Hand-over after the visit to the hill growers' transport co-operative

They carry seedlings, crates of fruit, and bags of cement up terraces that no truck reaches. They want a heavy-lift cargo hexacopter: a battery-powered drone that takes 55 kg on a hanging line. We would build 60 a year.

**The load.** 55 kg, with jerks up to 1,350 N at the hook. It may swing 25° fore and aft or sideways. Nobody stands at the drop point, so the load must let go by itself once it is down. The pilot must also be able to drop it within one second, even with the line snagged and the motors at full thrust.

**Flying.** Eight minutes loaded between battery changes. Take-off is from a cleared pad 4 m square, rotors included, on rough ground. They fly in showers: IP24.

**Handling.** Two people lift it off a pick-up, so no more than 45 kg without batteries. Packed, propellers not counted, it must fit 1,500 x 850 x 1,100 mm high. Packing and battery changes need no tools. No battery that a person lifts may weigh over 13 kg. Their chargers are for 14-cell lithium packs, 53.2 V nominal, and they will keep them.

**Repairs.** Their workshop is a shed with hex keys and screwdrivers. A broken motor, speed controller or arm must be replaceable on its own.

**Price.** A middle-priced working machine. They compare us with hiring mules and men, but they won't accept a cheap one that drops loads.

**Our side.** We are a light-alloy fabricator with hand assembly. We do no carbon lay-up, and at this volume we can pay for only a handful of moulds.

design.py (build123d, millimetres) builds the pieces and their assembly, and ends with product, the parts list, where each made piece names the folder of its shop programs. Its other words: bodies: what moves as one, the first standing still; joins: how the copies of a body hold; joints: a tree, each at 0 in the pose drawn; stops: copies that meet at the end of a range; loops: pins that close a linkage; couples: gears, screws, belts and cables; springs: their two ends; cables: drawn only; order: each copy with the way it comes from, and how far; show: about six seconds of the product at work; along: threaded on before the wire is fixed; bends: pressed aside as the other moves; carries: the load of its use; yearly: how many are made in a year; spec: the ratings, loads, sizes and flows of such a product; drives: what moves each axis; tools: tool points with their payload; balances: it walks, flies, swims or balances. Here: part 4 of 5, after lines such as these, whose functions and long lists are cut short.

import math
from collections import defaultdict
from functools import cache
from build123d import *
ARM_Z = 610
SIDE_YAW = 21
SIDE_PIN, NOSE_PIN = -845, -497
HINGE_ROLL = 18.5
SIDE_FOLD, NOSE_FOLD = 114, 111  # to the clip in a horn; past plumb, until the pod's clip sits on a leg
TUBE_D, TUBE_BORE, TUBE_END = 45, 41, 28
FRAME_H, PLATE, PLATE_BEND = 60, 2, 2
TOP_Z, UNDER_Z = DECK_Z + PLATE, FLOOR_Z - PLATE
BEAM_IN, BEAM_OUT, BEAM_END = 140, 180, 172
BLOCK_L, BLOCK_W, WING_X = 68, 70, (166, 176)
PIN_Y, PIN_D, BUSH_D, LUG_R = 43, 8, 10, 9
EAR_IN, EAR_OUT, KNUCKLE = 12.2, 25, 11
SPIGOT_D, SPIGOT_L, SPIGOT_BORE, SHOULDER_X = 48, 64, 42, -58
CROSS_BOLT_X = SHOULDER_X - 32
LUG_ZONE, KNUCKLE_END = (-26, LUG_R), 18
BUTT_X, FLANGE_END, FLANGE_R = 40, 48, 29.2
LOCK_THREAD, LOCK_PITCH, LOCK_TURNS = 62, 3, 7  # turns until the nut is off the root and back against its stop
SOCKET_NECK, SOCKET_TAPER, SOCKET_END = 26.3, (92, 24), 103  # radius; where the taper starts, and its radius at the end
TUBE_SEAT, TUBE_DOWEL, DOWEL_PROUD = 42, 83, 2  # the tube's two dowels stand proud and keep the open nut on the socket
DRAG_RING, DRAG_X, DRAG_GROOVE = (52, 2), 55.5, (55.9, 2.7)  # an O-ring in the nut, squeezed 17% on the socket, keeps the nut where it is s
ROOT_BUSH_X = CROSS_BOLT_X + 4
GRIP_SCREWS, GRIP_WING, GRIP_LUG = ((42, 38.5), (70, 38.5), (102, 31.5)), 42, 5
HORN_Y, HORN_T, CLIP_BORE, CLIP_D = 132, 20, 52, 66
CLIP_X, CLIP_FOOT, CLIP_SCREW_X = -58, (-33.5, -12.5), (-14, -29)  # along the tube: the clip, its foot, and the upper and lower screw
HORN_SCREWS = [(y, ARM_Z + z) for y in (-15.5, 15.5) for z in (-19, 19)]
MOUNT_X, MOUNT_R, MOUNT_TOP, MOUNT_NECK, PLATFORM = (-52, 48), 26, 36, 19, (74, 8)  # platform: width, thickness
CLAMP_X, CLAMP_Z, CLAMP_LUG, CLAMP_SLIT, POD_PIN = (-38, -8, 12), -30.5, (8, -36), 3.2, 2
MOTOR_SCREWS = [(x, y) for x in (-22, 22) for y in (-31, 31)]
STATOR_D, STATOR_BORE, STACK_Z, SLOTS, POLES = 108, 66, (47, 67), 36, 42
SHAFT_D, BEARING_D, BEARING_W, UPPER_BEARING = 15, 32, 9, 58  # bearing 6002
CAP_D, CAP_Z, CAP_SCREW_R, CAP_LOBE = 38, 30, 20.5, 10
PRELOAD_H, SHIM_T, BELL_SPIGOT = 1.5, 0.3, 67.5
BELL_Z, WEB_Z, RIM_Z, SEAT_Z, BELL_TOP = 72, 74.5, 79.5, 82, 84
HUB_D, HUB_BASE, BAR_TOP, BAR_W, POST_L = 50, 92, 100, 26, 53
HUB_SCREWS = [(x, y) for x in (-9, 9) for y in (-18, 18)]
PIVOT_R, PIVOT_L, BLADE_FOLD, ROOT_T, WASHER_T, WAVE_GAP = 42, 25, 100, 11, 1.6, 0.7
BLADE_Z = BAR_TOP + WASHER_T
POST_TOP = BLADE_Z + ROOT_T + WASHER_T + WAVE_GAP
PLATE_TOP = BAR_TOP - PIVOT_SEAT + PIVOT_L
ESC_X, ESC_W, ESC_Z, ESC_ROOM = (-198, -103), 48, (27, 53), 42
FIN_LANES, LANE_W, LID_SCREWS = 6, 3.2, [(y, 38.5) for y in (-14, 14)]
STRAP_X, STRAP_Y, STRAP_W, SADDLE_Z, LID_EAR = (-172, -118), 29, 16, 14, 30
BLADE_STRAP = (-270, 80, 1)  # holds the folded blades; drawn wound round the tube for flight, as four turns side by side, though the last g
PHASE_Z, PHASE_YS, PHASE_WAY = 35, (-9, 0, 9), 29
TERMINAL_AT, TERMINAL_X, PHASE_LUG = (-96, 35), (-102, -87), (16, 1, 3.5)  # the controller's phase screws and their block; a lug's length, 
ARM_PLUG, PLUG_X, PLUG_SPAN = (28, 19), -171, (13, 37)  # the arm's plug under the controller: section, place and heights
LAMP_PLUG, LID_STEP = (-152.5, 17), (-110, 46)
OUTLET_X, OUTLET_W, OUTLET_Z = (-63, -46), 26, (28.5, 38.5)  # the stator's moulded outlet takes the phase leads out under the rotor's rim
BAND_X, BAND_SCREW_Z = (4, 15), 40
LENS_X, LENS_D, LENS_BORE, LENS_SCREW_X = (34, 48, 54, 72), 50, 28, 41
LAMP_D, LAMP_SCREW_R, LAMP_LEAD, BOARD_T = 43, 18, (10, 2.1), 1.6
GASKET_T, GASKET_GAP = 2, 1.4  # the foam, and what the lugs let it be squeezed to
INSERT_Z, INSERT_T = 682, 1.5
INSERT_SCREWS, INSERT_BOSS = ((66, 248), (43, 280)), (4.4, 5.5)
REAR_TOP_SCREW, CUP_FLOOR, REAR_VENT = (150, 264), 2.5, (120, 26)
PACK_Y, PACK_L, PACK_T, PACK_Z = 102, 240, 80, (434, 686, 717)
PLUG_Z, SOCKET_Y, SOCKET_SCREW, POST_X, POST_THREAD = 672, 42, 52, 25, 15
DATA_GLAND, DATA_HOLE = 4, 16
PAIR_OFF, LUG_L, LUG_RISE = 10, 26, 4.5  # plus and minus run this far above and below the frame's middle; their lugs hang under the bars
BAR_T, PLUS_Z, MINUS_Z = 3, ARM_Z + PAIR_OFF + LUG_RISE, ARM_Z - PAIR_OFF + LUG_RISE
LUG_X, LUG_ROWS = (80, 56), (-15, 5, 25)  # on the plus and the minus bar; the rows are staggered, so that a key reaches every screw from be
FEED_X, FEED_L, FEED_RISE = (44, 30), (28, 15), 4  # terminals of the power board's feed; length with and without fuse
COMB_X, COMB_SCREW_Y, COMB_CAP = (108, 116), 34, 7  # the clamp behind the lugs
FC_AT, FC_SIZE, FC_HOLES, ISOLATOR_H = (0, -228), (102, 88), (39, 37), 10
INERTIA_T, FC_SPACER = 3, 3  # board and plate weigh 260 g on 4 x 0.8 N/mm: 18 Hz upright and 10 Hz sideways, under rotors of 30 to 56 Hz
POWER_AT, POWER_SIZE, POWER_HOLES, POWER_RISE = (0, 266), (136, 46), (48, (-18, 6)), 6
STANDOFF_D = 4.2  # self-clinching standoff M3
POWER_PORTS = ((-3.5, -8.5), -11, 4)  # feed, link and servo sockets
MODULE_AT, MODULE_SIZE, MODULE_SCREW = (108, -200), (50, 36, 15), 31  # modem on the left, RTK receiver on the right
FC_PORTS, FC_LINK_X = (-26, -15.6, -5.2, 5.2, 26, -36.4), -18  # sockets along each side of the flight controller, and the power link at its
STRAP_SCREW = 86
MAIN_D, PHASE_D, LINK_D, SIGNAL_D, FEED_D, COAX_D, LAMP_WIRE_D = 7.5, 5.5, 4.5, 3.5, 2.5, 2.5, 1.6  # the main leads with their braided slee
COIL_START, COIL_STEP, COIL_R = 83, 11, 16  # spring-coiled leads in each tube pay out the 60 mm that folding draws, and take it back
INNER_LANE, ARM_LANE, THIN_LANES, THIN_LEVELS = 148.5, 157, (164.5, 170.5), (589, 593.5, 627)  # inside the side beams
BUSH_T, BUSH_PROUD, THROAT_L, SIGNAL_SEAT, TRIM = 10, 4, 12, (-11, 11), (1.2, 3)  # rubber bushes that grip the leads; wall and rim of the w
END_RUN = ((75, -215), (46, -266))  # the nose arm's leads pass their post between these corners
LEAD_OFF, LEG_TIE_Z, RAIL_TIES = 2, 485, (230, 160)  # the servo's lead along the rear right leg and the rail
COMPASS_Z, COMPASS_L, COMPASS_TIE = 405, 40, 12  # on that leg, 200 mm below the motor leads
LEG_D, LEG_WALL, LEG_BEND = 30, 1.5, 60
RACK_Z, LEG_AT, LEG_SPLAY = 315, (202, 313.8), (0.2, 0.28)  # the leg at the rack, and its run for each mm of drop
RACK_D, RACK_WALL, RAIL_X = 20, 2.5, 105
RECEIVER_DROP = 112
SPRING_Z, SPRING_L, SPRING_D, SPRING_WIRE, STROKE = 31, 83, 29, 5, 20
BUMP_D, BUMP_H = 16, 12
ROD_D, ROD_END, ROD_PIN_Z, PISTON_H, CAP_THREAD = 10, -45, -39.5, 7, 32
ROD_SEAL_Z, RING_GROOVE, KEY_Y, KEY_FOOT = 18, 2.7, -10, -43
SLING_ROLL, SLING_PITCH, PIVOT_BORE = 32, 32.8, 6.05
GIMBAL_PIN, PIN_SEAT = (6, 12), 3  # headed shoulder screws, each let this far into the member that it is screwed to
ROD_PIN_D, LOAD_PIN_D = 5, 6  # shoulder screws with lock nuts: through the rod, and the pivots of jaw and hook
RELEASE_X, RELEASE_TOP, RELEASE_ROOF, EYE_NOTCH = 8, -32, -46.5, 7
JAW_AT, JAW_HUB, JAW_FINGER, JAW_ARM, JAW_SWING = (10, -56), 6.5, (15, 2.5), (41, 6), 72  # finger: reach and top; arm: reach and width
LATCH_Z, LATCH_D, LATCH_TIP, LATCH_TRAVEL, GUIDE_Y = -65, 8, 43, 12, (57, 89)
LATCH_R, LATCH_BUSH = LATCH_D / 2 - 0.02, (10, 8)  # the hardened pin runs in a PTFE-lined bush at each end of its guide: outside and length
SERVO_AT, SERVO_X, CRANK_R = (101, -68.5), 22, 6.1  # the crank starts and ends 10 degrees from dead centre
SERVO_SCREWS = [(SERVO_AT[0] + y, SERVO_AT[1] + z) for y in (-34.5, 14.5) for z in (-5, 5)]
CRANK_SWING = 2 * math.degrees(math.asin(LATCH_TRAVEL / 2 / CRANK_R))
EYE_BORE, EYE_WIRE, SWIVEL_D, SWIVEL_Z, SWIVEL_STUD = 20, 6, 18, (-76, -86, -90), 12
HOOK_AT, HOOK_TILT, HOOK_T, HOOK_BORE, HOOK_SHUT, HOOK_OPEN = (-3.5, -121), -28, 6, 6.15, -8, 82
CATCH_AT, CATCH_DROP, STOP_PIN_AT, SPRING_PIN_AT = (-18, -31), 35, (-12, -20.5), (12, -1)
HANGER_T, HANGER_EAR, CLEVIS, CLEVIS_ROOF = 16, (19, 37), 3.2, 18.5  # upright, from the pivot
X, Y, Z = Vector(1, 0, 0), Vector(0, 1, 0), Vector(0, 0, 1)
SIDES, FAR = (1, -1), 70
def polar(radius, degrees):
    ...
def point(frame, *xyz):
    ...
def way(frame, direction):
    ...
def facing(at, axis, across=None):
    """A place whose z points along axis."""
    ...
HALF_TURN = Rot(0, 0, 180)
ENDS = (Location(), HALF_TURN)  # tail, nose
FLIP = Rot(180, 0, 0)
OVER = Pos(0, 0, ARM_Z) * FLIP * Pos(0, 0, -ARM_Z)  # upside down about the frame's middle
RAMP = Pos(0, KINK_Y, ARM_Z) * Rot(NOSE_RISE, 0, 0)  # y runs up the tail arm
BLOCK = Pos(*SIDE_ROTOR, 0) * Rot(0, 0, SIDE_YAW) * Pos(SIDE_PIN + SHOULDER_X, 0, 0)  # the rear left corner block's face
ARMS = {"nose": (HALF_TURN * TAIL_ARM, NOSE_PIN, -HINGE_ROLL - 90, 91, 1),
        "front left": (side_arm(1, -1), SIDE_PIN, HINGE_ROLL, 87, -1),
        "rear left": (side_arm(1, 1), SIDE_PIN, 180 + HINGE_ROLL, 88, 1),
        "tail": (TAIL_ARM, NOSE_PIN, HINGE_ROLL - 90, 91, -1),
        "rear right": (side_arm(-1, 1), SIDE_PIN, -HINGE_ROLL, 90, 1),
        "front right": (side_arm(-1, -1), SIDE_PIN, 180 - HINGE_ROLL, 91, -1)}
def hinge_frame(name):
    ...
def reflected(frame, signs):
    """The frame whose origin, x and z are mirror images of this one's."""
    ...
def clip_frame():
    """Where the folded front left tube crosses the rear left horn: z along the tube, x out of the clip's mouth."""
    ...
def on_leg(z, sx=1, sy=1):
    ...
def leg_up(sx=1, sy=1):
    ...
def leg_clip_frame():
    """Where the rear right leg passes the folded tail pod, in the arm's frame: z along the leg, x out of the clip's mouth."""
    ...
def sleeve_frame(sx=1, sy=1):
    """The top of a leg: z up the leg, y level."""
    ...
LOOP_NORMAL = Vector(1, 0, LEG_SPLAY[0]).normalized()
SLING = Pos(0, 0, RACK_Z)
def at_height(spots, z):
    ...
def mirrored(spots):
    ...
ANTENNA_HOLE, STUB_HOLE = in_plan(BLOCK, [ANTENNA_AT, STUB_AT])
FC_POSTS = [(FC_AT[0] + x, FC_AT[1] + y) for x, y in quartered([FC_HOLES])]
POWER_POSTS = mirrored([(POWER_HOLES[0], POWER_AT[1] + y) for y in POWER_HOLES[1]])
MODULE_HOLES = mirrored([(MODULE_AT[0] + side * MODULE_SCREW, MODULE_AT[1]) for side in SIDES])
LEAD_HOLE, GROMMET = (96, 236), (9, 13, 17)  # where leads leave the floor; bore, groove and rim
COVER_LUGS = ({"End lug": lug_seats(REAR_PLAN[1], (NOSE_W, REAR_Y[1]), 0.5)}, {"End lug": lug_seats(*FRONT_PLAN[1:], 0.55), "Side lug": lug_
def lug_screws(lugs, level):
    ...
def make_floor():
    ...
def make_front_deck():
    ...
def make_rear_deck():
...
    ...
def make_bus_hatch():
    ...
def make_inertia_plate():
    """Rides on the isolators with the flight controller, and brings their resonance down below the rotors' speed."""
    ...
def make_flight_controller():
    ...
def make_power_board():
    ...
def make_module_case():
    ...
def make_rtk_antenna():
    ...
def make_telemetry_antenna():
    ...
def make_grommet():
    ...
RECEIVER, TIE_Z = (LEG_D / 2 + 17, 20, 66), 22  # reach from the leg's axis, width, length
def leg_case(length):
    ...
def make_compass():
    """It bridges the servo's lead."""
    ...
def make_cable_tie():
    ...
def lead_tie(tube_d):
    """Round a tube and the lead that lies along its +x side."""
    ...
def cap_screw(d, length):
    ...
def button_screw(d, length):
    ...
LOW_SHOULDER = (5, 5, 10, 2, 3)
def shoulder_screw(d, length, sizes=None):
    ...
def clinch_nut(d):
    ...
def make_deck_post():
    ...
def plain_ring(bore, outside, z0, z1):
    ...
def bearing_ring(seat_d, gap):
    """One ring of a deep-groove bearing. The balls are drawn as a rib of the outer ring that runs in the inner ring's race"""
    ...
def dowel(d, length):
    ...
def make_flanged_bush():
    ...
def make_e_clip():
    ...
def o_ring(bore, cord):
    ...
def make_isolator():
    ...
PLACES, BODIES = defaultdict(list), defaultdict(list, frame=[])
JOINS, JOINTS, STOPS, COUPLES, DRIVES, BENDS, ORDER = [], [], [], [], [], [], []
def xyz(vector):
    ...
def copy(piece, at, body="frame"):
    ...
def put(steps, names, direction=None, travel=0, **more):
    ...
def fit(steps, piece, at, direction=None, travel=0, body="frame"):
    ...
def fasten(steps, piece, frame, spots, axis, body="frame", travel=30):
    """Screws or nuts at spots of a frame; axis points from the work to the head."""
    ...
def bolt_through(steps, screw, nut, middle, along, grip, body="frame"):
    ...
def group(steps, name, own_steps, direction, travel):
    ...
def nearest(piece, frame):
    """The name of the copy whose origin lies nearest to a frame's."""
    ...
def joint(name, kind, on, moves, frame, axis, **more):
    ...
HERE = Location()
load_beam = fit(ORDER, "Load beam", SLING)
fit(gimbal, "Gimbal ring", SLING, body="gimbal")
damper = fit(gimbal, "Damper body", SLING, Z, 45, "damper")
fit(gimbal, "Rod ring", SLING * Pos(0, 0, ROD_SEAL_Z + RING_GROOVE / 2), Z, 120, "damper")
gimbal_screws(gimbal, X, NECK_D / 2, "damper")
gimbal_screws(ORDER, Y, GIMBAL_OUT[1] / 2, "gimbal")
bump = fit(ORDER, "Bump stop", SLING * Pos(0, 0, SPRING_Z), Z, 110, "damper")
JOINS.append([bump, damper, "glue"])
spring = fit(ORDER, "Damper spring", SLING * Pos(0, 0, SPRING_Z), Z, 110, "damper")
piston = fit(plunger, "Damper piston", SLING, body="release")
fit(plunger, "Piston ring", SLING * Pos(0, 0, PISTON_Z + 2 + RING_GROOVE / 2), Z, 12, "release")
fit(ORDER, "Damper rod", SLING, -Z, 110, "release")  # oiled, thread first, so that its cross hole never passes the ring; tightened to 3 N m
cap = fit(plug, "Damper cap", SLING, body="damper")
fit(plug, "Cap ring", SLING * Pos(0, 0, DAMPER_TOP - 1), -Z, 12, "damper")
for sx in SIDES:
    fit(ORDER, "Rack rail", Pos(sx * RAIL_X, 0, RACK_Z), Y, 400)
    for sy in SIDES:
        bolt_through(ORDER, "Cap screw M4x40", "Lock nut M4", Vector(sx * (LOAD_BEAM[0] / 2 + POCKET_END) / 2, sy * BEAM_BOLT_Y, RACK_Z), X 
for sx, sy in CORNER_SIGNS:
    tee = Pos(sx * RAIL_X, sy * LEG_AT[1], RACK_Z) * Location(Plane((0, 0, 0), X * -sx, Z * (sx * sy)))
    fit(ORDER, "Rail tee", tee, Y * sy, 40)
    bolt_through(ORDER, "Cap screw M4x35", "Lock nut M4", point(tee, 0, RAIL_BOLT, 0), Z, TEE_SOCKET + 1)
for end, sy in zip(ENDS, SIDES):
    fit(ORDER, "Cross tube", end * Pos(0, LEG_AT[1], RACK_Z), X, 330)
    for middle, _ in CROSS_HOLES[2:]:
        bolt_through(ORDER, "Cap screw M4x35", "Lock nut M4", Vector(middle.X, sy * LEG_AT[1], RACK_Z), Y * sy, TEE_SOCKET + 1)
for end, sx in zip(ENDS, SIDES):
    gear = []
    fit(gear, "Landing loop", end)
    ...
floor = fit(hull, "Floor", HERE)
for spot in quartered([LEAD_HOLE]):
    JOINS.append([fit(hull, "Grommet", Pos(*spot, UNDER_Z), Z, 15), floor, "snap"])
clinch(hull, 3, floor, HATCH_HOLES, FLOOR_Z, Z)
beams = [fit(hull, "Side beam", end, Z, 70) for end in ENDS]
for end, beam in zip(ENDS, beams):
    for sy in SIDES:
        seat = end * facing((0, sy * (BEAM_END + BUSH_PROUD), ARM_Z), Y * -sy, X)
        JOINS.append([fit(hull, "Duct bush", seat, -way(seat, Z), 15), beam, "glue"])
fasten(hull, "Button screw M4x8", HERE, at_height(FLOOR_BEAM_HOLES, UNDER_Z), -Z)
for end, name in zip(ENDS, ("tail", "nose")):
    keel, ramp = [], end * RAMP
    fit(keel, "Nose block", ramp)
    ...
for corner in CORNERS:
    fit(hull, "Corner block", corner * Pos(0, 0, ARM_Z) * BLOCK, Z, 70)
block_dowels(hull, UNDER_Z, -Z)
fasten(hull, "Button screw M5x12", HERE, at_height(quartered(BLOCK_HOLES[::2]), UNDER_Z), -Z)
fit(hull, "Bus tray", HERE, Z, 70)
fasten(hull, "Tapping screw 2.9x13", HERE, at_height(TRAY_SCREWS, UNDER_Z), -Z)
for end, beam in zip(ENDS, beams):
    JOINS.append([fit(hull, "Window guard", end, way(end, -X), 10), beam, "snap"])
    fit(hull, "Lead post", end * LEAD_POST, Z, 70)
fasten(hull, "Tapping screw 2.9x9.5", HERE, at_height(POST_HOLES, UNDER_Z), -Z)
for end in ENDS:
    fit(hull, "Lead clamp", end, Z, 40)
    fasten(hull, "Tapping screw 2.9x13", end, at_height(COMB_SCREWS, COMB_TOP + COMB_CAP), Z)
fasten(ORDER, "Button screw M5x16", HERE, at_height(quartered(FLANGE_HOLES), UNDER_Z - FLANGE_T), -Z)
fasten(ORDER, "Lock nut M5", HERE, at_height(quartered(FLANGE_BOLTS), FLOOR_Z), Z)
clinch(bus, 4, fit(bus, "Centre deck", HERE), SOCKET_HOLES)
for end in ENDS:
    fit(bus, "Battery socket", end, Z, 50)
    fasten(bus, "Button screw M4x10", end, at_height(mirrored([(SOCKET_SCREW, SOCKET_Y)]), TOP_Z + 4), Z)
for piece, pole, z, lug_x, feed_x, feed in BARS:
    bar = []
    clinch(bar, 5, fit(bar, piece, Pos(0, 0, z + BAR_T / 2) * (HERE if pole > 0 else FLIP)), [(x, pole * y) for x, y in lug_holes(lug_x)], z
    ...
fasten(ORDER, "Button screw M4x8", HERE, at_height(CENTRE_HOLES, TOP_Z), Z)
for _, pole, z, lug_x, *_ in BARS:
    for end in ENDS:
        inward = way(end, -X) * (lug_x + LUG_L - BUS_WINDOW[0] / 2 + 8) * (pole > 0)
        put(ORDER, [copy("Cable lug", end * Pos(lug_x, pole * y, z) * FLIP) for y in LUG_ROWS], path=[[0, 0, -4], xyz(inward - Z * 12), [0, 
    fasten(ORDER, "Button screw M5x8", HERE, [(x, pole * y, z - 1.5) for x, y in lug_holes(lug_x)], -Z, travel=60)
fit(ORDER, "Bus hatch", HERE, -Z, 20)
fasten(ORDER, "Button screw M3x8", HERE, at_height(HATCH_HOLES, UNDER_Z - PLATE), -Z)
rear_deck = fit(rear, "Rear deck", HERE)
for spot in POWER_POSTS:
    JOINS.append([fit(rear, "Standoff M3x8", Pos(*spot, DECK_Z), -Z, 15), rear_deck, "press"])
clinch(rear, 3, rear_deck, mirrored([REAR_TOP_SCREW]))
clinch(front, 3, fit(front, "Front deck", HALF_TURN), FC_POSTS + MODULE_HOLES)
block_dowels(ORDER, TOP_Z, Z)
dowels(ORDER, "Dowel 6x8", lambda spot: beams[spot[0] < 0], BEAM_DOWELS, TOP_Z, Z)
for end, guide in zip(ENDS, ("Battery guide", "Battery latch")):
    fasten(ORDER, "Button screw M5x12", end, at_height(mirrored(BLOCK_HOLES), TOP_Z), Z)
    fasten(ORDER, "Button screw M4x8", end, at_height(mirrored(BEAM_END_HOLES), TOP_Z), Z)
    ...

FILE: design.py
def bush_frame(name):
    """z out along the arm, x along the root's cross bolt."""
    frame, pin = ARMS[name][:2]
    return frame * facing((pin + ROOT_BUSH_X, 0, 0), X, Y if pin == SIDE_PIN else -Z)


# Each root, and later its tube, slides over the plug of its harness
ROOTS = {}
for name, (frame, pin, *_) in ARMS.items():
    hinge, out, stub = hinge_frame(name), way(frame, X), []
    ROOTS[name] = fit(stub, "Hinge root", hinge)
    JOINS.append([fit(stub, "Root guard", hinge, out, 70), ROOTS[name], "glue"])
    group(ORDER, name + " root", stub, out, SPIGOT_L + 10)
    JOINS.append([ROOTS[name], nearest("Nose block" if pin == NOSE_PIN else "Corner block", hinge), "glue"])  # retaining compound
    if pin == NOSE_PIN:
        bolt_through(ORDER, "Cap screw M6x75", "Lock nut M6", point(hinge, CROSS_BOLT_X, 0, 0), way(frame, Z), FRAME_H + 2 * PLATE)
    else:
        across = way(frame, Y)
        bolt_through(ORDER, "Cap screw M6x80", "Lock nut M6", point(hinge, CROSS_BOLT_X, 0, 0), across * -math.copysign(1, across.Y * frame.position.Y), BLOCK_W)
    JOINS.append([fit(ORDER, "Root bush", bush_frame(name), out, 140), ROOTS[name], "press"])

LINERS = {}
for piece, clip, sx, hand in (("Left horn", clip_frame(), 1, "left"), ("Right horn", reflected(clip_frame(), (-1, 1, 1)), -1, "right")):
    for turn, sy, held in ((HERE, 1, "front"), (OVER, -1, "rear")):
        horn = fit(ORDER, piece, turn, X * sx, 20)
        fasten(ORDER, "Button screw M4x10", HERE, [(sx * (BEAM_OUT + 6), sy * HORN_Y + y, z) for y, z in HORN_SCREWS], X * sx)
        LINERS[f"{held} {hand}"] = fit(ORDER, "Horn liner", turn * clip, way(turn * clip, Z), 30)
        JOINS.append([LINERS[f"{held} {hand}"], horn, "glue"])

# Arms, pods and propellers
for name, (frame, pin, roll, azimuth, hand) in ARMS.items():
    hinge, arm, sleeve, rotor = hinge_frame(name), f"{name} arm", f"{name} sleeve", f"{name} rotor"
    out, side_way, up, along_pin = way(frame, X), way(frame, Y), way(frame, Z), way(hinge, Z)

    limb = []
    socket = fit(limb, "Hinge socket", hinge, body=arm)
    for side in SIDES:
        JOINS.append([fit(limb, "Hinge bush", hinge * facing((0, PIN_Y, side * KNUCKLE), Z * side), along_pin * side, 20, arm), socket, "press"])
    tube = fit(limb, "Long tube" if pin == SIDE_PIN else "Short tube", frame, out, 100, arm)
    JOINS.append([tube, socket, "glue"])
    JOINS.append([fit(limb, "Tube guard", hinge, -out, 80, arm), tube, "glue"])
    grip, lock = hinge * Rot(2 * HINGE_ROLL * (name == "nose"), 0, 0), []
    nut = fit(lock, "Lock nut M62", grip, body=sleeve)
    drag = fit(lock, "Drag ring", grip * facing((DRAG_X, 0, 0), X), out, 30, sleeve)
    group(limb, name + " nut", lock, out, 30 - pin)
    for side in SIDES:
        keeper = fit(limb, "Dowel 4x8", hinge * facing((TUBE_DOWEL, side * (SOCKET_NECK + DOWEL_PROUD), 0), Y * -side), way(hinge, Y * side), 15, arm)
        JOINS.append([keeper, socket, "press"])
    group(ORDER, name + " tube", limb, out, 70)
    head = along_pin * math.copysign(1, along_pin.Z)
    bolt_through(ORDER, "Shoulder screw 8x50", "Lock nut M6", point(hinge, 0, PIN_Y, 0), head, 2 * EAR_OUT)
    for turn in (HERE, FLIP):
        JOINS.append([fit(ORDER, "Grip shell", grip * turn, way(grip * turn, Z), 40, sleeve), nut, "clamp"])  # its peg carries the torque
    for turn in (HERE, FLIP):
        fasten(ORDER, "Tapping screw 2.2x9.5", grip * turn, at_height(GRIP_SCREWS, GRIP_LUG), Z, sleeve)

    fit(ORDER, "Controller saddle", frame, up, 30, arm)
    controller = []
    lid = fit(controller, "Controller lid", frame, body=arm)
    module = fit(controller, "Speed controller", frame, -up, 35, arm)
    JOINS.append([module, lid, "glue"])  # heat-conducting adhesive
    fasten(controller, "Button screw M3x8", frame, [(ESC_X[0], *spot) for spot in LID_SCREWS], -X, arm)
    # The plug is drawn out of the tube's window and latched with the controller in hand; the coils take back the slack. An arm comes off the same way
    JOINS.append([fit(controller, "Arm plug", frame, -up, 20, arm), module, "snap"])
    group(ORDER, name + " controller", controller, up, 40)
    put(ORDER, [copy("Controller strap", frame * Pos(x, 0, 0), arm) for x in STRAP_X], -up, 50)
    fasten(ORDER, "Tapping screw 2.9x25", frame, at_height(STRAP_SCREWS, LID_EAR), Z, arm, 40)
    JOINS.append([put(ORDER, copy("Blade strap", frame * facing((BLADE_STRAP[0], 0, 0), X), arm), in_place="tied"), tube, "tie"])

    motor, spinning = [], frame * Rot(0, 0, azimuth)
    base = fit(motor, "Motor base", frame, body=arm)
    inner_rings = []
    for z in (UPPER_BEARING, MOUNT_TOP):
        inner_rings.append(copy("Bearing inner ring", frame * Pos(0, 0, z), rotor))
        put(motor, [copy("Bearing outer ring", frame * Pos(0, 0, z), arm), inner_rings[-1]], -up, 40)
        if z == UPPER_BEARING:
            JOINS.append([BODIES[arm][-1], base, "glue"])  # retaining compound; the lower ring slides in the same H6 bore, which is drawn at 32.00
            fit(motor, "Bearing spacer", frame, -up, 30, rotor)
    stator = put(motor, [copy("Stator", frame, arm), copy("Winding", frame, arm)], up, 40)[0]
    JOINS.append([stator, base, "glue"])
    bell_steps = []
    bell = fit(bell_steps, "Rotor bell", spinning, body=rotor)
    shaft = fit(bell_steps, "Motor shaft", spinning, up, 60, rotor)
    magnets = fit(bell_steps, "Magnet ring", spinning, -up, 20, rotor)
    JOINS += [[shaft, bell, "press"], [magnets, bell, "glue"], *[[ring, shaft, "press"] for ring in inner_rings]]  # the k5 bearing seats are drawn at 15.00
    fit(bell_steps, "Cooling cover", spinning, up, 15, rotor)
    fasten(bell_steps, "Button screw M3x6", spinning, at_height(COVER_SCREWS, SEAT_Z + 1.6), Z, rotor)
    group(motor, name + " bell", bell_steps, up, 50)
    fit(motor, "Shaft shim", frame * Pos(0, 0, CLIP_TOP), -up, 10, rotor)
    JOINS.append([fit(motor, "Shaft clip", frame * Pos(0, 0, CLIP_TOP - CLIP_T), -out, 25, rotor), shaft, "snap"])
    fit(motor, "Preload spring", frame * Pos(0, 0, MOUNT_TOP - PRELOAD_H), -up, 10, arm)
    fit(motor, "Bearing cap", frame, -up, 15, arm)
    fasten(motor, "Countersunk screw M3x12", frame, at_height(CAP_SCREWS, CAP_Z), -Z, arm)

    mount = fit(ORDER, "Motor mount", frame, out, 90, arm)
    for side in SIDES:  # their tips enter the tube and clock the pod
        fasten(ORDER, "Button screw M4x6", frame, [(POD_PIN, side * MOUNT_R, 0)], Y * side, arm)
    fasten(ORDER, "Cap screw M4x16", frame, [(x, CLAMP_LUG[0], CLAMP_Z) for x in CLAMP_X], Y, arm)
    JOINS.append([mount, tube, "clamp"])
    group(ORDER, name + " motor", motor, up, 40)
    fasten(ORDER, "Cap screw M5x14", frame, at_height(MOTOR_SCREWS, MOUNT_TOP - PLATFORM[1]), -Z, arm)
    put(ORDER, [copy("Phase lug", frame * Pos(spot), arm) for spot in TERMINAL_SCREWS], up, 20)
    fasten(ORDER, "Button screw M4x6", frame, at_height(TERMINAL_SCREWS, TERMINAL_AT[1] + PHASE_LUG[1]), Z, arm)
    fit(ORDER, "Lead hood", frame, up, 40, arm)
    for side in SIDES:
        fasten(ORDER, "Button screw M3x8", frame, [(HOOD_SCREW_X, side * BAND_Y, BAND_SCREW_Z)], Y * side, arm)
    if pin == NOSE_PIN:
        side, bracket = 1 if name == "tail" else -1, []
        holder, seat = fit(bracket, name.title() + " clip", frame, body=arm), frame * reflected(leg_clip_frame(), (1, side, 1))
        LINERS[name] = fit(bracket, "Leg liner", seat, way(seat, Z), 40, arm)
        JOINS.append([LINERS[name], holder, "glue"])
        group(ORDER, name + " clip", bracket, side_way * side, 40)
        fasten(ORDER, "Button screw M4x10", frame, [(CLIP_SCREW_X[0], side * (PLATFORM[0] / 2 + CLIP_TAB), CLIP_SCREW_Z)], Y * side, arm)
        fasten(ORDER, "Tapping screw 3.9x32", frame, [(CLIP_SCREW_X[1], -side * CLAMP_LUG[0], CLAMP_Z)], Y * -side, arm, 45)
    lamp = []
    fit(lamp, "Lamp lens", frame, body=arm)
    fit(lamp, "Lamp board", frame * facing((LENS_X[0] - BOARD_T, 0, 0), X, Z), -out, 15, arm)
    fasten(lamp, "Tapping screw 2.2x6.5", frame, [(LENS_X[0] - BOARD_T, 0, side * LAMP_SCREW_R) for side in SIDES], -X, arm)
    group(ORDER, name + " lamp", lamp, out, 30)
    for side in SIDES:
        fasten(ORDER, "Tapping screw 2.9x9.5", frame, [(LENS_SCREW_X, side * MOUNT_R, 0)], Y * side, arm)

    propeller = []
    hub = fit(propeller, "Propeller hub", spinning, body=rotor)
    stowed = {}
    for number, end in enumerate(ENDS, 1):
        pivot, blade_body = spinning * end * Pos(PIVOT_R, 0, 0), f"{name} blade {number}"
        fit(propeller, "Nylon washer", pivot * Pos(0, 0, BAR_TOP), up, 25, rotor)
        blade = fit(propeller, "Anticlockwise blade" if hand > 0 else "Clockwise blade", pivot * Pos(0, 0, BLADE_Z), up, 25, blade_body)
        washer = fit(propeller, "Nylon washer", pivot * Pos(0, 0, BLADE_Z + ROOT_T), up, 10, rotor)
        fit(propeller, "Wave washer", pivot * Pos(0, 0, POST_TOP - (WAVE_GAP + 0.5) / 2), up, 10, rotor)
        joint(blade_body, "hinge", rotor, blade_body, pivot * Pos(0, 0, BLADE_Z), Z, range=[-BLADE_FOLD, BLADE_FOLD], holds_by=[washer, blade])
        STOPS += [{"joint": blade_body, "at": side * BLADE_FOLD, "between": [blade, hub]} for side in SIDES]
        stowed[blade_body] = 90 if number == 1 else -90
    fit(propeller, "Clamp plate", spinning, up, 15, rotor)
    fasten(propeller, "Shoulder screw 8x25", spinning, at_height(mirrored([(PIVOT_R, 0)]), PLATE_TOP), Z, rotor, 40)
    fasten(propeller, "Lock nut M6", spinning, at_height(mirrored([(PIVOT_R, 0)]), HUB_BASE), -Z, rotor, 15)
    group(ORDER, name + " propeller", propeller, up, 20)
    fasten(ORDER, "Cap screw M4x20", spinning, at_height(HUB_SCREWS, HUB_BASE), Z, rotor, 50)

    fold = SIDE_FOLD if pin == SIDE_PIN else NOSE_FOLD
    # The nut holds the arm open. Folded, a side arm sits in a horn's clip, and the nose and tail pods clip onto the right legs
    held = tube if pin == SIDE_PIN else "Landing loop-2"
    joint(f"{name} fold", "hinge", "frame", arm, hinge * Pos(0, PIN_Y, 0), Z, range=[0, fold], holds_by=[nut, ROOTS[name]], after={f"{name} lock.turn": 360 * LOCK_TURNS, **stowed})
    joint(f"{name} lock", "turn-slide", arm, sleeve, hinge, X, range={"slide": [0, LOCK_PITCH * LOCK_TURNS], "turn": [0, 360 * LOCK_TURNS]}, holds_by=[drag, socket])
    COUPLES.append({"follows": f"{name} lock.slide", "drive": f"{name} lock.turn", "ratio": LOCK_PITCH / 360, "between": [nut, ROOTS[name]]})  # it rides on the socket and screws onto the root
    STOPS += [{"joint": f"{name} lock.slide", "at": at, "between": [nut, stop]} for at, stop in ((0, socket), (LOCK_PITCH * LOCK_TURNS, keeper))]
    joint(rotor, "hinge", arm, rotor, frame * Pos(0, 0, STACK_Z[0]), Z)
    STOPS.append({"joint": f"{name} fold", "at": 0, "between": [socket, ROOTS[name]]})
    STOPS.append({"joint": f"{name} fold", "at": fold, "between": [held, LINERS[name]]})
    if pin == SIDE_PIN:
        BENDS.append([LINERS[name], held])
    # 0.106 N m/A; 328 N of thrust at 3350 rpm, which is 1.8 times the loaded aircraft's share
    DRIVES.append({"joint": rotor, "by": [stator, magnets], "rated": 11, "peak": 18, "speed": 3350 * 6, "brake": False})

# Avionics and covers
fasten(ORDER, "Isolator", HERE, at_height(FC_POSTS, TOP_Z), Z)
SPACER_Z = TOP_Z + ISOLATOR_H + INERTIA_T
FC_Z, POWER_Z = SPACER_Z + FC_SPACER, TOP_Z + POWER_RISE
fit(ORDER, "Inertia plate", Pos(*FC_AT, TOP_Z + ISOLATOR_H), Z, 20)
fasten(ORDER, "Board spacer", HERE, at_height(FC_POSTS, SPACER_Z), Z)
fit(ORDER, "Flight controller", Pos(*FC_AT, FC_Z), Z, 20)
fasten(ORDER, "Button screw M3x12", HERE, at_height(FC_POSTS, FC_Z + BOARD_T), Z)
fit(ORDER, "Power board", Pos(*POWER_AT, POWER_Z), Z, 20)
fasten(ORDER, "Button screw M3x6", HERE, at_height(POWER_POSTS, POWER_Z + BOARD_T), Z)
for piece, spot in zip(("Telemetry modem", "RTK receiver"), mirrored([MODULE_AT])):
    fit(ORDER, piece, Pos(*spot, TOP_Z), Z, 20)
fasten(ORDER, "Button screw M3x8", HERE, at_height(MODULE_HOLES, TOP_Z + 2.5), Z)
fasten(ORDER, "RTK antenna", HALF_TURN, at_height(mirrored([ANTENNA_HOLE]), TOP_Z), Z)
fasten(ORDER, "Telemetry antenna", HERE, at_height(mirrored([STUB_HOLE]), UNDER_Z), -Z)
for end, name, lugs in zip(ENDS, ("Rear", "Front"), COVER_LUGS):
    ramp, shell = end * RAMP, []
    for turn in (HERE, Pos(0, 0, GASKET_T) * Rot(0, 180, 0)):
        JOINS.append([fit(ORDER, name + " gasket", ramp * Pos(0, 0, -FRAME_H / 2) * turn, way(ramp, Z), 10), floor, "glue"])
    cover = fit(shell, name + " cover", HERE)
    JOINS += [[fit(shell, piece, end * seat, way(end * seat, X), 10), cover, "glue"] for piece, seats in lugs.items() for seat, _ in seats]
    if name == "Rear":
        JOINS.append([fit(shell, "Vent filter", FILTER_AT, Y, 15), cover, "glue"])
        fit(shell, "Cover insert", HERE, Z, 20)
        fasten(shell, "Tapping screw 2.2x6.5", HERE, at_height(mirrored(INSERT_SCREWS), INSERT_Z + INSERT_T), Z)
    group(ORDER, name.lower() + " cover", shell, Z, 130)
    fasten(ORDER, "Tapping screw 2.9x9.5", end, lug_screws(lugs, -PLATE), way(RAMP, -Z))
fasten(ORDER, "Button screw M3x8", HERE, at_height(mirrored([REAR_TOP_SCREW]), TOP_Z + CUP_FLOOR), Z, travel=60)


def receiver_frame(sx):
    up = leg_up(sx, -1)
    return facing(point(sleeve_frame(sx, -1), 0, 0, -RECEIVER_DROP), up, X * -sx + up * up.X * sx)


def strap_on(piece, seat, loop, spacing):
    case = fit(ORDER, piece, seat, way(seat, X), 20)
    for side in SIDES:
        tie = put(ORDER, copy("Cable tie", seat * Pos(0, 0, side * spacing)), in_place="tied")
        JOINS.extend([[tie, loop, "tie"], [tie, case, "tie"]])


LEG_SIDE, RAIL_SIDE = way(HALF_TURN, -LOOP_NORMAL) * (LEG_D / 2 + LEAD_OFF), -RAIL_X - RACK_D / 2 - LEAD_OFF
COMPASS = facing(on_leg(COMPASS_Z, -1, 1), leg_up(-1, 1), LEG_SIDE)
for sx, loop in zip(SIDES, ("Landing loop-1", "Landing loop-2")):
    strap_on("Radio receiver", receiver_frame(sx), loop, TIE_Z)
strap_on("Compass", COMPASS, "Landing loop-2", COMPASS_TIE)
JOINS.append([put(ORDER, copy("Leg tie", facing(on_leg(LEG_TIE_Z, -1, 1), leg_up(-1, 1), LEG_SIDE)), in_place="tied"), "Landing loop-2", "tie"])
for y in RAIL_TIES:
    JOINS.append([put(ORDER, copy("Rail tie", facing((-RAIL_X, y, RACK_Z), Y, -X)), in_place="tied"), "Rack rail-2", "tie"])

# Hook, swivel and release. With a long line, the hook and its swivel go on the line's lower end and the line's ring goes on the jaw
cargo, HOOK = [], SLING * Pos(HOOK_AT[0], 0, HOOK_AT[1]) * Rot(90, 0, 0)
hanger = fit(cargo, "Hook hanger", HOOK, body="hanger")
hook = fit(cargo, "Cargo hook", HOOK * TILTED, -Z, 60, "hook")
catch = fit(cargo, "Arming catch", HOOK * TILTED, way(HOOK * TILTED, (X - Y * 2).normalized()), 40, "catch")
bolt_through(cargo, "Shoulder screw 6x16", "Lock nut M5", HOOK.position, way(HOOK, Z), HANGER_T, "hanger")

for spot in HANGER_PINS:
    JOINS.append([fit(cargo, "Dowel 4x16", HOOK * Pos(*spot, -HANGER_T / 2), -Y, 25, "hanger"), hanger, "press"])
stop_pin = JOINS[-1][0]
for end, owner, body in zip(PULL_ENDS, (hook, hanger), ("hook", "hanger")):
    JOINS.append([fit(cargo, "Spring pin", HOOK * Pos(end.X, end.Y, -HOOK_T / 2), -Y, 25, body), owner, "press"])
PULL_WAY = (PULL_ENDS[1] - PULL_ENDS[0]).normalized()
pull = fit(cargo, "Hook spring", HOOK * facing(PULL_ENDS[0] + PULL_WAY * PULL_PIN[0] / 2, PULL_WAY), -Y, 15, "hanger")
put(cargo, [copy("Swivel eye", SLING, "swivel"), copy("Swivel stud", SLING, "hanger")], Z, 20)
release = []
release_body = fit(release, "Release body", SLING, body="release")
JOINS.append([fit(release, "Dowel 4x50", SLING * Pos(0, KEY_Y, KEY_FOOT), Z, 20, "release"), release_body, "press"])  # keys the release to the damper
for y, side in zip(GUIDE_Y, SIDES):
    JOINS.append([fit(release, "Latch bush", SLING * facing((0, y, LATCH_Z), Y * side), Y, 70, "release"), release_body, "press"])
group(release, "hook", cargo, -Z, 30)
JAW = SLING * facing((0, *JAW_AT), X, Y)
jaw = put(release, copy("Release jaw", JAW, "jaw"), path=[[0, 0, -4], [0, 16, 0], [0, 0, -30], [0, 20, 0], [0, 0, -90]])
bolt_through(release, "Shoulder screw 6x16", "Lock nut M5", JAW.position, X, 2 * RELEASE_X, "release")
latch = fit(release, "Latch pin", SLING * Pos(0, 0, LATCH_Z), Y, 60, "latch")
servo = put(release, [copy("Servo case", SLING, "release"), copy("Servo crank", SLING, "servo crank")], X, 30)
fasten(release, "Button screw M3x8", SLING, [(SERVO_X + 2.5, *spot) for spot in SERVO_SCREWS], X, "release")
group(ORDER, "release", release, -Z, 60)
bolt_through(ORDER, "Shoulder screw 5x16", "Lock nut M4", point(SLING, 0, 0, ROD_PIN_Z), X, 2 * RELEASE_X, "release")

for name, on, moves, axis, swing in (("sling roll", "frame", "gimbal", Y, SLING_ROLL), ("sling pitch", "gimbal", "damper", X, SLING_PITCH)):
    joint(name, "hinge", on, moves, SLING, axis, range=[-swing, swing], holds_by="load")
    STOPS += [{"joint": name, "at": side * swing, "between": [damper, load_beam]} for side in SIDES]
DRAWN = round(CRANK_SWING, 1)
joint("damper", "slide", "damper", "release", SLING, -Z, range=[0, STROKE])
joint("release servo", "hinge", "release", "servo crank", SLING * Pos(SERVO_X, *SERVO_AT), -X, range=[0, DRAWN])
joint("latch", "slide", "release", "latch", SLING * Pos(0, 0, LATCH_Z), Y, range=[0, LATCH_TRAVEL])
# Once the pin is drawn, the load swings the jaw open and the eye falls off its finger
joint("jaw", "hinge", "release", "jaw", JAW, Z, range=[0, JAW_SWING], after={"release servo": DRAWN}, holds_by="load")
joint("jettison", "slide", "release", "swivel", SLING * Pos(0, 0, EYE_Z), -Z, range=[0, 30], comes_out=True, after={"release servo": DRAWN, "jaw": JAW_SWING}, holds_by="load")
joint("swivel", "hinge", "swivel", "hanger", SLING * Pos(0, 0, SWIVEL_Z[1]), Z)
# The hook is drawn armed: shut on its catch. Lifting the load drops the catch, and the spring opens the hook when the load is down
joint("hook", "hinge", "hanger", "hook", HOOK, Z, range=[HOOK_SHUT, HOOK_OPEN], after={"catch": CATCH_DROP}, holds_by=[catch, hook])
joint("catch", "hinge", "hanger", "catch", HOOK * Pos(*HANGER_PINS[0], 0), -Z, range=[0, CATCH_DROP], after={"hook": HOOK_SHUT}, holds_by=[hook, catch])
STOPS += [{"joint": name, "at": at, "between": pair} for name, at, pair in (
    ("damper", 0, [piston, cap]), ("damper", STROKE, [piston, bump]), ("jaw", 0, [jaw, release_body]), ("jaw", JAW_SWING, [jaw, release_body]),
    ("hook", HOOK_SHUT, [hook, stop_pin]), ("hook", HOOK_OPEN, [hook, hanger]), ("catch", CATCH_DROP, [catch, stop_pin]))]
DRIVES.append({"joint": "release servo", "by": servo, "rated": 2, "peak": 4, "speed": 300, "brake": False})

# Batteries
for end in ENDS:
    bay = end * Pos(0, PACK_Y, 0)
    battery = fit(ORDER, "Battery", bay, Z, 260)
    fit(ORDER, "Battery strap", bay, Z, 20)
    fasten(ORDER, "Button screw M4x8", bay, at_height(mirrored([(STRAP_SCREW, 0)]), PACK_Z[2] + 9), Z)
    JOINS.append([battery, nearest("Battery latch", bay), "snap"])  # a square catch, freed by its thumb lever


# ---------------------------------------------------------------- cables
RED, DARK, BLUE, GREY = "#c0281e rubber", "black rubber", "#2850a0 rubber", "#77787c rubber"
CABLES = []


def cable(d, finish, *runs):
    """Each run is a body and its corners; the corners are rounded to 3.2 diameters."""
    corners = [(body, Vector(spot)) for body, spots in runs for spot in spots]
    headings = [(b - a).normalized() for (_, a), (_, b) in zip(corners, corners[1:])]
    through = [(*corners[0], headings[0])]
    for (body, spot), before, after in zip(corners[1:], headings, headings[1:]):
        reach = 3.2 * d * math.tan(math.radians(before.get_angle(after)) / 2)
        through += [(body, spot - before * reach, before), (body, spot + after * reach, after)] if reach > 0.5 else [(body, spot, (before + after).normalized())]
    through.append((*corners[-1], headings[-1]))
    CABLES.append({"d": d, "finish": finish, "through": [[body, xyz(spot), xyz(heading)] for body, spot, heading in through]})


def spots_in(frame, *spots):
    return [point(frame, *spot) for spot in spots]


def arm_lead(name, d, finish, inboard, run_in, seat, rise, clock):
    """From the frame through the root's bush, the hinge and the coil, then up to the arm's plug in the speed controller.
    seat is its place in the bush, clock the angle at which it leaves the coil, and rise the corner at which it turns up."""
    frame, pin = ARMS[name][:2]
    (x, y, level), eighths = rise, 22 if pin == SIDE_PIN else 16
    in_hinge = polar(5 if d == MAIN_D else 7, clock - 45 * eighths)
    steps = [-0.6, *range(1, eighths), eighths + 0.6]  # the coil opens out at both ends
    coil = [(pin + COIL_START + step * COIL_STEP, *polar(COIL_R, clock - 45 * (eighths - k))) for k, step in enumerate(steps)]
    entry = [(*seat, ROOT_X - run_in - ROOT_BUSH_X)] if d == MAIN_D else [(0, HIGH - ARM_Z, ROOT_X - run_in - ROOT_BUSH_X), (0, HIGH - ARM_Z, -35), (*seat, -8)]
    in_root = spots_in(bush_frame(name), *entry, (*seat, BUSH_T + 5))
    cable(d, finish, ("frame", [*inboard, *in_root, point(frame, pin + LUG_ZONE[0] - 10, *in_hinge)]),
          (f"{name} arm", spots_in(frame, (pin + BUTT_X + 6, *in_hinge), *coil, (x - 39, y, level), rise, (x, y, PLUG_SPAN[0]))))


PORT_Z, FEED_Z = FC_Z + BOARD_T + 2.2, POWER_Z + BOARD_T + 2.2
(LOWEST, LOW, HIGH), DUCT_END = THIN_LEVELS, BEAM_END + BUSH_PROUD + 4
SIDE_RUN_IN = (BLOCK.position.X - ARM_LANE) / math.cos(math.radians(SIDE_YAW)) - SPIGOT_L


def port(side, k):
    return Vector(side * (FC_SIZE[0] / 2 - 1), FC_AT[1] + FC_PORTS[k], PORT_Z)


def from_port(side, k, x, y, level):
    """From a socket of the flight controller down through the deck's window."""
    return [port(side, k), (side * x, y, PORT_Z), (side * x, y, level)]


def through_beam(side, lane, level):
    return [(side * THIN_LANES[lane], sy * DUCT_END, level) for sy in (-1, 1)]


# Plus and minus from the bus bars to each speed controller
for end, (ahead, behind, middle) in zip(ENDS, (("front left", "rear left", "nose"), ("rear right", "front right", "tail"))):
    for finish, pole, lug_x in zip((RED, DARK), SIDES, LUG_X):
        level, rows, seat, rise = ARM_Z + pole * PAIR_OFF, sorted(pole * y for y in LUG_ROWS), (0, pole * PAIR_OFF), (PLUG_X + 8, 5 * pole, -12)
        for name, row in ((ahead, rows[1]), (behind, rows[2])):
            arm_lead(name, MAIN_D, finish, spots_in(end, (lug_x + LUG_L, row, level), (ARM_LANE, row, level)), SIDE_RUN_IN, seat, rise, 90 - 90 * pole)
        inboard = spots_in(end, *at_height([(lug_x + LUG_L, rows[0]), (INNER_LANE, rows[0]), (INNER_LANE, -196), *END_RUN], level))
        arm_lead(middle, MAIN_D, finish, inboard, 62 - 8 * pole, seat, rise, 90 - 90 * pole)


def command(name, inboard, run_in):
    arm_lead(name, SIGNAL_D, GREY, inboard, run_in, SIGNAL_SEAT, (PLUG_X - 7, 0, 0), 90)


# Commands to the speed controllers. The leads leave the flight controller in free loops, so that they do not bridge its isolators
for side, (front, rear) in zip(SIDES, (("front left", "rear left"), ("front right", "rear right"))):
    command(front, from_port(side, 1, 108, -258, HIGH + 2), 30)
    lane = side * THIN_LANES[0]
    command(rear, [*from_port(side, 2, 100, -243, LOW), (lane, -DUCT_END, LOW), (lane, 50, LOW), (lane, 130, HIGH), (lane, DUCT_END + 2, HIGH)], 12)
command("nose", [*from_port(1, 0, 72, -262, HIGH), (44, -292, HIGH - 3)], 32)
command("tail", [*from_port(-1, 0, 112, -263, LOWEST), (-140, -222, LOWEST), *through_beam(-1, 0, LOWEST), (-140, 222, LOWEST), (-125, 255, 600), (-44, 292, HIGH - 3)], 32)

# Motor phases and lamps
PHASE_END, PHASE_TOP = TERMINAL_AT[0] + PHASE_LUG[0], TERMINAL_AT[1] + PHASE_LUG[2]
for name, (frame, *_) in ARMS.items():
    for finish, y in zip((RED, DARK, BLUE), PHASE_YS):
        cable(PHASE_D, finish, (f"{name} arm", spots_in(frame, (PHASE_END, y, PHASE_TOP), (PHASE_END + 3, y, PHASE_TOP), (OUTLET_X[0] - 3, y, PHASE_Z), (OUTLET_X[0], y, PHASE_Z))))
    for finish, y in ((RED, -LAMP_LEAD[1]), (DARK, LAMP_LEAD[1])):
        cable(LAMP_WIRE_D, finish, (f"{name} arm", spots_in(frame, (LAMP_PLUG[0], y, LAMP_PLUG[1]), (LAMP_PLUG[0], y, LAMP_LEAD[0]), (LENS_X[0] - BOARD_T, y, LAMP_LEAD[0]))))

# Power board: its feed from the bus bars, its link to the flight controller, and the servo's lead down the rear right leg
POWER_EDGE, BYPASS_Y = POWER_SIZE[0] / 2 - 1, COMB_HALF + 4
FEED_YS, LINK_Y, SERVO_LEAD_Y = ([POWER_AT[1] + y for y in POWER_PORTS[0]], *(POWER_AT[1] + y for y in POWER_PORTS[1:]))
for finish, z, feed_x, barrel, y, x, level in zip((RED, DARK), (PLUS_Z, MINUS_Z), FEED_X, FEED_L, FEED_YS, (94, 102), (ARM_Z + 2, ARM_Z - 2)):
    start, lane = z + BAR_T + FEED_RISE, THIN_LANES[1]
    cable(FEED_D, finish, ("frame", [(feed_x, barrel, start), (feed_x, BYPASS_Y, start), (70, BYPASS_Y, start), (COMB_X[0], BYPASS_Y, level), (lane, BYPASS_Y, level), (lane, DUCT_END, level), (140, 215, level),
                                     (x, y, level), (x, y, FEED_Z), (POWER_EDGE - 9, y, FEED_Z)]))
FC_FRONT = FC_AT[1] - FC_SIZE[1] / 2
LINK_LOOP_Y = FC_FRONT - 32  # the link goes down clear of the deck's edge
cable(LINK_D, GREY, ("frame", [(FC_LINK_X, FC_FRONT + 1, PORT_Z + 1), (FC_LINK_X, LINK_LOOP_Y, PORT_Z + 1), (-132, LINK_LOOP_Y, PORT_Z + 1), (-132, LINK_LOOP_Y, LOW + 2), (-147, -222, LOW + 0.3), *through_beam(-1, 1, LOW),
                               (-148, 216, LOW), (-112, LINK_Y, 620), (-112, LINK_Y, FEED_Z + 0.5), (-POWER_EDGE, LINK_Y, FEED_Z + 0.5)]))
cable(SIGNAL_D, DARK,
      ("frame", [(-POWER_EDGE, SERVO_LEAD_Y, FEED_Z), (-93, SERVO_LEAD_Y - 5, FEED_Z), (-93, SERVO_LEAD_Y - 5, 628), (-LEAD_HOLE[0] - 1.5, LEAD_HOLE[1] + 2, 600), (-LEAD_HOLE[0] - 1.5, LEAD_HOLE[1] + 2, 556),
                 on_leg(505, -1, 1) + LEG_SIDE, on_leg(372, -1, 1) + LEG_SIDE, (-150, LEG_AT[1] - 14, RACK_Z + 19), (RAIL_SIDE, LEG_AT[1] - 40, RACK_Z + 17), (RAIL_SIDE, LEG_AT[1] - 70, RACK_Z),
                 (RAIL_SIDE, 130, RACK_Z), (RAIL_SIDE, 130, RACK_Z - 70), (-80, 130, RACK_Z - 135)]),  # hangs in a bight, for the sling's swing and stroke
      ("release", spots_in(SLING, (10, 130, -135), (SERVO_X + 20, 130, SERVO_AT[1]), (SERVO_X + 20, SERVO_AT[0] + 10, SERVO_AT[1]))))

# CAN: to the compass, and to both battery sockets in a chain
COMPASS_HOLE, COMPASS_TOP, GLAND_Z = (-LEAD_HOLE[0] - 1.5, LEAD_HOLE[1] - 2), Vector(RECEIVER[0] - 6, 0, COMPASS_L / 2), PLUS_Z + BAR_T + 3
cable(SIGNAL_D, DARK, ("frame", [*from_port(-1, 5, 65, -265, 583), (-146, -226, 583), *through_beam(-1, 1, LOWEST), (-148, 218, 584), (-134, 225, 584), (-116, 230, 598), (*COMPASS_HOLE, 598), (*COMPASS_HOLE, 540),
                                 *spots_in(COMPASS, COMPASS_TOP + Z * 60, COMPASS_TOP)]))
cable(SIGNAL_D, GREY, ("frame", [*from_port(1, 5, 65, -265, LOW), (116, -246, LOW), (150, -220, LOW), (THIN_LANES[1], -DUCT_END, LOW), (THIN_LANES[1], -140, LOW), (THIN_LANES[1], -80, ARM_Z), (THIN_LANES[1], -BYPASS_Y, ARM_Z),
                                 (85, -BYPASS_Y, ARM_Z), (40, -20, GLAND_Z), (DATA_GLAND, -SOCKET_Y, GLAND_Z), (DATA_GLAND, -SOCKET_Y, TOP_Z)]))
cable(SIGNAL_D, GREY, ("frame", [(-DATA_GLAND, sy * SOCKET_Y, z) for sy, z in ((-1, TOP_Z), (-1, GLAND_Z), (1, GLAND_Z), (1, TOP_Z))]))

# Radios and antennas
MODULE_IN, MODULE_OUT, ON_DECK = MODULE_AT[0] - MODULE_SIZE[0] / 2, MODULE_AT[0] + MODULE_SIZE[0] / 2, TOP_Z + 2
for side in SIDES:
    cable(SIGNAL_D, GREY, ("frame", [port(side, 4), (side * MODULE_IN, MODULE_AT[1] - 12, TOP_Z + 11)]))
    top = (RECEIVER[0] - 7, 0, RECEIVER[2] / 2)
    cable(SIGNAL_D, DARK, ("frame", [*from_port(side, 3, 84, -238, 620), (side * LEAD_HOLE[0], -LEAD_HOLE[1], 596), (side * LEAD_HOLE[0], -LEAD_HOLE[1], 556), *spots_in(receiver_frame(side), Vector(top) + Z * 16, top)]))
    lane, x = (1, 121) if side > 0 else (0, 116)
    hole = (side * LEAD_HOLE[0] + 2, LEAD_HOLE[1])
    across = [(140, 225, 592)] if side > 0 else [(140, 206, LOWEST), (100, 206, 597), (-42, 206, 597), (-60, 206, 592)]
    cable(COAX_D, DARK, ("frame", [(x, MODULE_AT[1] - MODULE_SIZE[1] / 2, TOP_Z + 7), (x, -258, TOP_Z + 7), (x, -258, LOWEST), *through_beam(1, lane, LOWEST), *across, (*hole, 592), (*hole, 566),
                                   (side * 112, 290, 568), (side * (STUB_HOLE[0] - 22), 290, 568), (side * (STUB_HOLE[0] - 4), STUB_HOLE[1] + 5, 568)]))
RTK_X, RTK_Y = ANTENNA_HOLE[0] - 11.5, -ANTENNA_HOLE[1]
cable(COAX_D, DARK, ("frame", [(-RTK_X, RTK_Y, ON_DECK), (-MODULE_OUT, RTK_Y, ON_DECK)]))
cable(COAX_D, DARK, ("frame", [(RTK_X, RTK_Y, ON_DECK), (160, RTK_Y, ON_DECK), (140, -225, ON_DECK), (-60, -225, ON_DECK), (-70, RTK_Y, ON_DECK), (-MODULE_IN, RTK_Y, ON_DECK)]))


def copies(piece, shape):
    return [at * shape for at in PLACES[piece]]


if __name__ == "__main__":
    assembly = Compound(children=[
        *copies("Floor", make_floor()),  # Floor
        *copies("Front deck", make_front_deck()),  # Front deck
        *copies("Rear deck", make_rear_deck()),  # Rear deck
        *copies("Centre deck", make_centre_deck()),  # Centre deck
        *copies("Side beam", make_side_beam()),  # Side beam
        *copies("Bulkhead", make_bulkhead()),  # Bulkhead
        *copies("Left keel", make_left_keel()),  # Left keel
        *copies("Right keel", make_right_keel()),  # Right keel
        *copies("Corner block", make_corner_block()),  # Corner block
        *copies("Nose block", make_nose_block()),  # Nose block
        *copies("Left horn", make_left_horn()),  # Left horn
        *copies("Right horn", make_right_horn()),  # Right horn
        *copies("Horn liner", make_horn_liner()),  # Horn liner
        *copies("Nose clip", make_nose_clip()),  # Nose clip
        *copies("Tail clip", make_tail_clip()),  # Tail clip
        *copies("Leg liner", make_leg_liner()),  # Leg liner
        *copies("Front cover", make_front_cover()),  # Front cover
        *copies("Rear cover", make_rear_cover()),  # Rear cover
        *copies("Cover insert", make_cover_insert()),  # Cover insert
        *copies("End lug", cover_lug("End lug")),  # End lug
        *copies("Side lug", cover_lug("Side lug")),  # Side lug
        *copies("Vent filter", make_vent_filter()),  # Vent filter
        *copies("Front gasket", make_front_gasket()),  # Front gasket
        *copies("Rear gasket", make_rear_gasket()),  # Rear gasket
        *copies("Hinge root", make_hinge_root()),  # Hinge root
        *copies("Hinge socket", make_hinge_socket()),  # Hinge socket
        *copies("Root guard", make_root_guard()),  # Root guard
        *copies("Tube guard", make_tube_guard()),  # Tube guard
        *copies("Root bush", make_root_bush()),  # Root bush
        *copies("Lock nut M62", make_lock_nut()),  # Lock nut M62
        *copies("Grip shell", make_grip_shell()),  # Grip shell
        *copies("Motor mount", make_motor_mount()),  # Motor mount
        *copies("Motor base", make_motor_base()),  # Motor base
        *copies("Bearing spacer", make_bearing_spacer()),  # Bearing spacer
        *copies("Bearing cap", make_bearing_cap()),  # Bearing cap
        *copies("Motor shaft", make_motor_shaft()),  # Motor shaft
        *copies("Rotor bell", make_rotor_bell()),  # Rotor bell
        *copies("Cooling cover", make_cooling_cover()),  # Cooling cover
        *copies("Propeller hub", make_propeller_hub()),  # Propeller hub
        *copies("Clamp plate", make_clamp_plate()),  # Clamp plate
        *copies("Controller lid", make_controller_lid()),  # Controller lid
        *copies("Controller saddle", make_controller_saddle()),  # Controller saddle
        *copies("Lead hood", make_lead_hood()),  # Lead hood
        *copies("Controller strap", make_controller_strap()),  # Controller strap
        *copies("Lamp lens", make_lamp_lens()),  # Lamp lens
        *copies("Lamp board", make_lamp_board()),  # Lamp board
        *copies("Landing loop", make_landing_loop()),  # Landing loop
        *copies("Leg sleeve", make_leg_sleeve()),  # Leg sleeve
        *copies("Leg flange", make_leg_flange()),  # Leg flange
        *copies("Foot shell", make_foot_shell()),  # Foot shell
        *copies("Leg tee", make_leg_tee()),  # Leg tee
        *copies("Rail tee", make_rail_tee()),  # Rail tee
        *copies("Cross tube", make_cross_tube()),  # Cross tube
        *copies("Rack rail", make_rack_rail()),  # Rack rail
        *copies("Load beam", make_load_beam()),  # Load beam
        *copies("Gimbal ring", make_gimbal_ring()),  # Gimbal ring
        *copies("Damper body", make_damper_body()),  # Damper body
        *copies("Damper piston", make_damper_piston()),  # Damper piston
        *copies("Damper rod", make_damper_rod()),  # Damper rod
        *copies("Damper cap", make_damper_cap()),  # Damper cap
        *copies("Damper spring", make_damper_spring()),  # Damper spring
        *copies("Release body", make_release_body()),  # Release body
        *copies("Release jaw", make_release_jaw()),  # Release jaw
        *copies("Latch pin", make_latch_pin()),  # Latch pin
        *copies("Hook hanger", make_hook_hanger()),  # Hook hanger
        *copies("Cargo hook", make_cargo_hook()),  # Cargo hook
        *copies("Arming catch", make_arming_catch()),  # Arming catch
        *copies("Hook spring", make_hook_spring()),  # Hook spring

        *copies("Battery guide", make_battery_guide()),  # Battery guide
        *copies("Battery latch", make_battery_latch()),  # Battery latch
        *copies("Bus bar", make_bus_bar()),  # Bus bar
        *copies("Return bar", make_return_bar()),  # Return bar
        *copies("Bus tray", make_bus_tray()),  # Bus tray
        *copies("Bus hatch", make_bus_hatch()),  # Bus hatch
        *copies("Lead clamp", make_lead_clamp()),  # Lead clamp
        *copies("Lead post", make_lead_post()),  # Lead post
        *copies("Duct bush", make_duct_bush()),  # Duct bush
        *copies("Inertia plate", make_inertia_plate()),  # Inertia plate
        *copies("Flight controller", make_flight_controller()),  # Flight controller
        *copies("Power board", make_power_board()),  # Power board
        *copies("Long tube", make_long_tube()),  # Long tube
        *copies("Short tube", make_short_tube()),  # Short tube
        *copies("Stator", make_stator()),  # Stator
        *copies("Winding", make_winding()),  # Winding
        *copies("Magnet ring", make_magnet_ring()),  # Magnet ring
        *copies("Bearing outer ring", bearing_ring(BEARING_D, 0.05)),  # Bearing outer ring
        *copies("Bearing inner ring", bearing_ring(SHAFT_D, -0.05)),  # Bearing inner ring
        *copies("Shaft clip", make_e_clip()),  # Shaft clip
        *copies("Shaft shim", plain_ring(SHAFT_D + 0.1, 20, 0, SHIM_T)),  # Shaft shim
        *copies("Preload spring", plain_ring(26.5, BEARING_D - 0.2, 0, PRELOAD_H)),  # Preload spring
        *copies("Arm plug", make_arm_plug()),  # Arm plug
        *copies("Anticlockwise blade", make_anticlockwise_blade()),  # Anticlockwise blade
        *copies("Clockwise blade", make_clockwise_blade()),  # Clockwise blade
        *copies("Speed controller", make_speed_controller()),  # Speed controller
        *copies("Hinge bush", make_flanged_bush()),  # Hinge bush
        *copies("Latch bush", plain_ring(LATCH_D + 0.02, LATCH_BUSH[0], 0, LATCH_BUSH[1])),  # Latch bush
        *copies("Nylon washer", plain_ring(8.4, 16, 0, WASHER_T)),  # Nylon washer
        *copies("Wave washer", plain_ring(8.4, 16, 0, 0.5)),  # Wave washer
        *copies("Shoulder screw 8x25", shoulder_screw(PIN_D, PIVOT_L)),  # Shoulder screw 8x25
        *copies("Shoulder screw 8x50", shoulder_screw(PIN_D, 2 * EAR_OUT)),  # Shoulder screw 8x50
        *copies("Shoulder screw 5x16", shoulder_screw(ROD_PIN_D, 2 * RELEASE_X)),  # Shoulder screw 5x16
        *copies("Shoulder screw 6x16", shoulder_screw(LOAD_PIN_D, HANGER_T)),  # Shoulder screw 6x16
        *copies("Gimbal screw 6x12", shoulder_screw(*GIMBAL_PIN, LOW_SHOULDER)),  # Gimbal screw 6x12
        *copies("Dowel 4x8", dowel(4, 8)),  # Dowel 4x8
        *copies("Dowel 4x16", dowel(4, 16)),  # Dowel 4x16
        *copies("Dowel 4x50", dowel(4, 50)),  # Dowel 4x50
        *copies("Dowel 6x8", dowel(6, 8)),  # Dowel 6x8
        *copies("Dowel 6x16", dowel(6, 16)),  # Dowel 6x16
        *copies("Piston ring", o_ring(26.3, 2)),  # Piston ring
        *copies("Rod ring", o_ring(9.6, 2)),  # Rod ring
        *copies("Cap ring", o_ring(30, 1.5)),  # Cap ring
        *copies("Drag ring", o_ring(*DRAG_RING)),  # Drag ring
        *copies("Bump stop", plain_ring(ROD_D + 0.5, BUMP_D, 0, BUMP_H)),  # Bump stop
        *copies("Swivel eye", make_swivel_eye()),  # Swivel eye
        *copies("Swivel stud", make_swivel_stud()),  # Swivel stud
        *copies("Spring pin", make_spring_pin()),  # Spring pin
        *copies("Servo case", make_servo_case()),  # Servo case
        *copies("Servo crank", make_servo_crank()),  # Servo crank
        *copies("Battery", make_battery()),  # Battery
        *copies("Battery strap", make_battery_strap()),  # Battery strap
        *copies("Battery socket", make_battery_socket()),  # Battery socket
        *copies("Cable lug", make_cable_lug()),  # Cable lug
        *copies("Phase lug", make_phase_lug()),  # Phase lug
        *copies("Telemetry modem", make_module_case()),  # Telemetry modem
        *copies("RTK receiver", make_module_case()),  # RTK receiver
        *copies("RTK antenna", make_rtk_antenna()),  # RTK antenna
        *copies("Telemetry antenna", make_telemetry_antenna()),  # Telemetry antenna
        *copies("Radio receiver", leg_case(RECEIVER[2])),  # Radio receiver
        *copies("Compass", make_compass()),  # Compass
        *copies("Grommet", make_grommet()),  # Grommet
        *copies("Window guard", make_window_guard()),  # Window guard
        *copies("Clinch nut M3", clinch_nut(3)),  # Clinch nut M3
        *copies("Clinch nut M4", clinch_nut(4)),  # Clinch nut M4
        *copies("Clinch nut M5", clinch_nut(5)),  # Clinch nut M5
        *copies("Deck post", make_deck_post()),  # Deck post
        *copies("Fused terminal", ring_terminal(FEED_L[0])),  # Fused terminal
        *copies("Ring terminal", ring_terminal(FEED_L[1])),  # Ring terminal
        *copies("Leg tie", lead_tie(LEG_D)),  # Leg tie
        *copies("Rail tie", lead_tie(RACK_D)),  # Rail tie
        *copies("Cable tie", make_cable_tie()),  # Cable tie
        *copies("Blade strap", plain_ring(TUBE_D, TUBE_D + 2 * BLADE_STRAP[2], -BLADE_STRAP[1] / 2, BLADE_STRAP[1] / 2)),  # Blade strap
        *copies("Isolator", make_isolator()),  # Isolator
        *copies("Board spacer", plain_ring(3.2, 6, 0, FC_SPACER)),  # Board spacer
        *copies("Standoff M3x8", plain_ring(3, STANDOFF_D, 0, 8)),  # Standoff M3x8
        *copies("Button screw M3x6", button_screw(3, 6)),  # Button screw M3x6
        *copies("Button screw M3x8", button_screw(3, 8)),  # Button screw M3x8
        *copies("Button screw M3x12", button_screw(3, 12)),  # Button screw M3x12
        *copies("Button screw M4x10", button_screw(4, 10)),  # Button screw M4x10
        *copies("Button screw M4x12", button_screw(4, 12)),  # Button screw M4x12
        *copies("Button screw M4x6", button_screw(4, 6)),  # Button screw M4x6
        *copies("Button screw M4x8", button_screw(4, 8)),  # Button screw M4x8
        *copies("Button screw M5x8", button_screw(5, 8)),  # Button screw M5x8
        *copies("Button screw M5x12", button_screw(5, 12)),  # Button screw M5x12
        *copies("Button screw M5x16", button_screw(5, 16)),  # Button screw M5x16
        *copies("Cap screw M4x16", cap_screw(4, 16)),  # Cap screw M4x16
        *copies("Cap screw M4x20", cap_screw(4, 20)),  # Cap screw M4x20
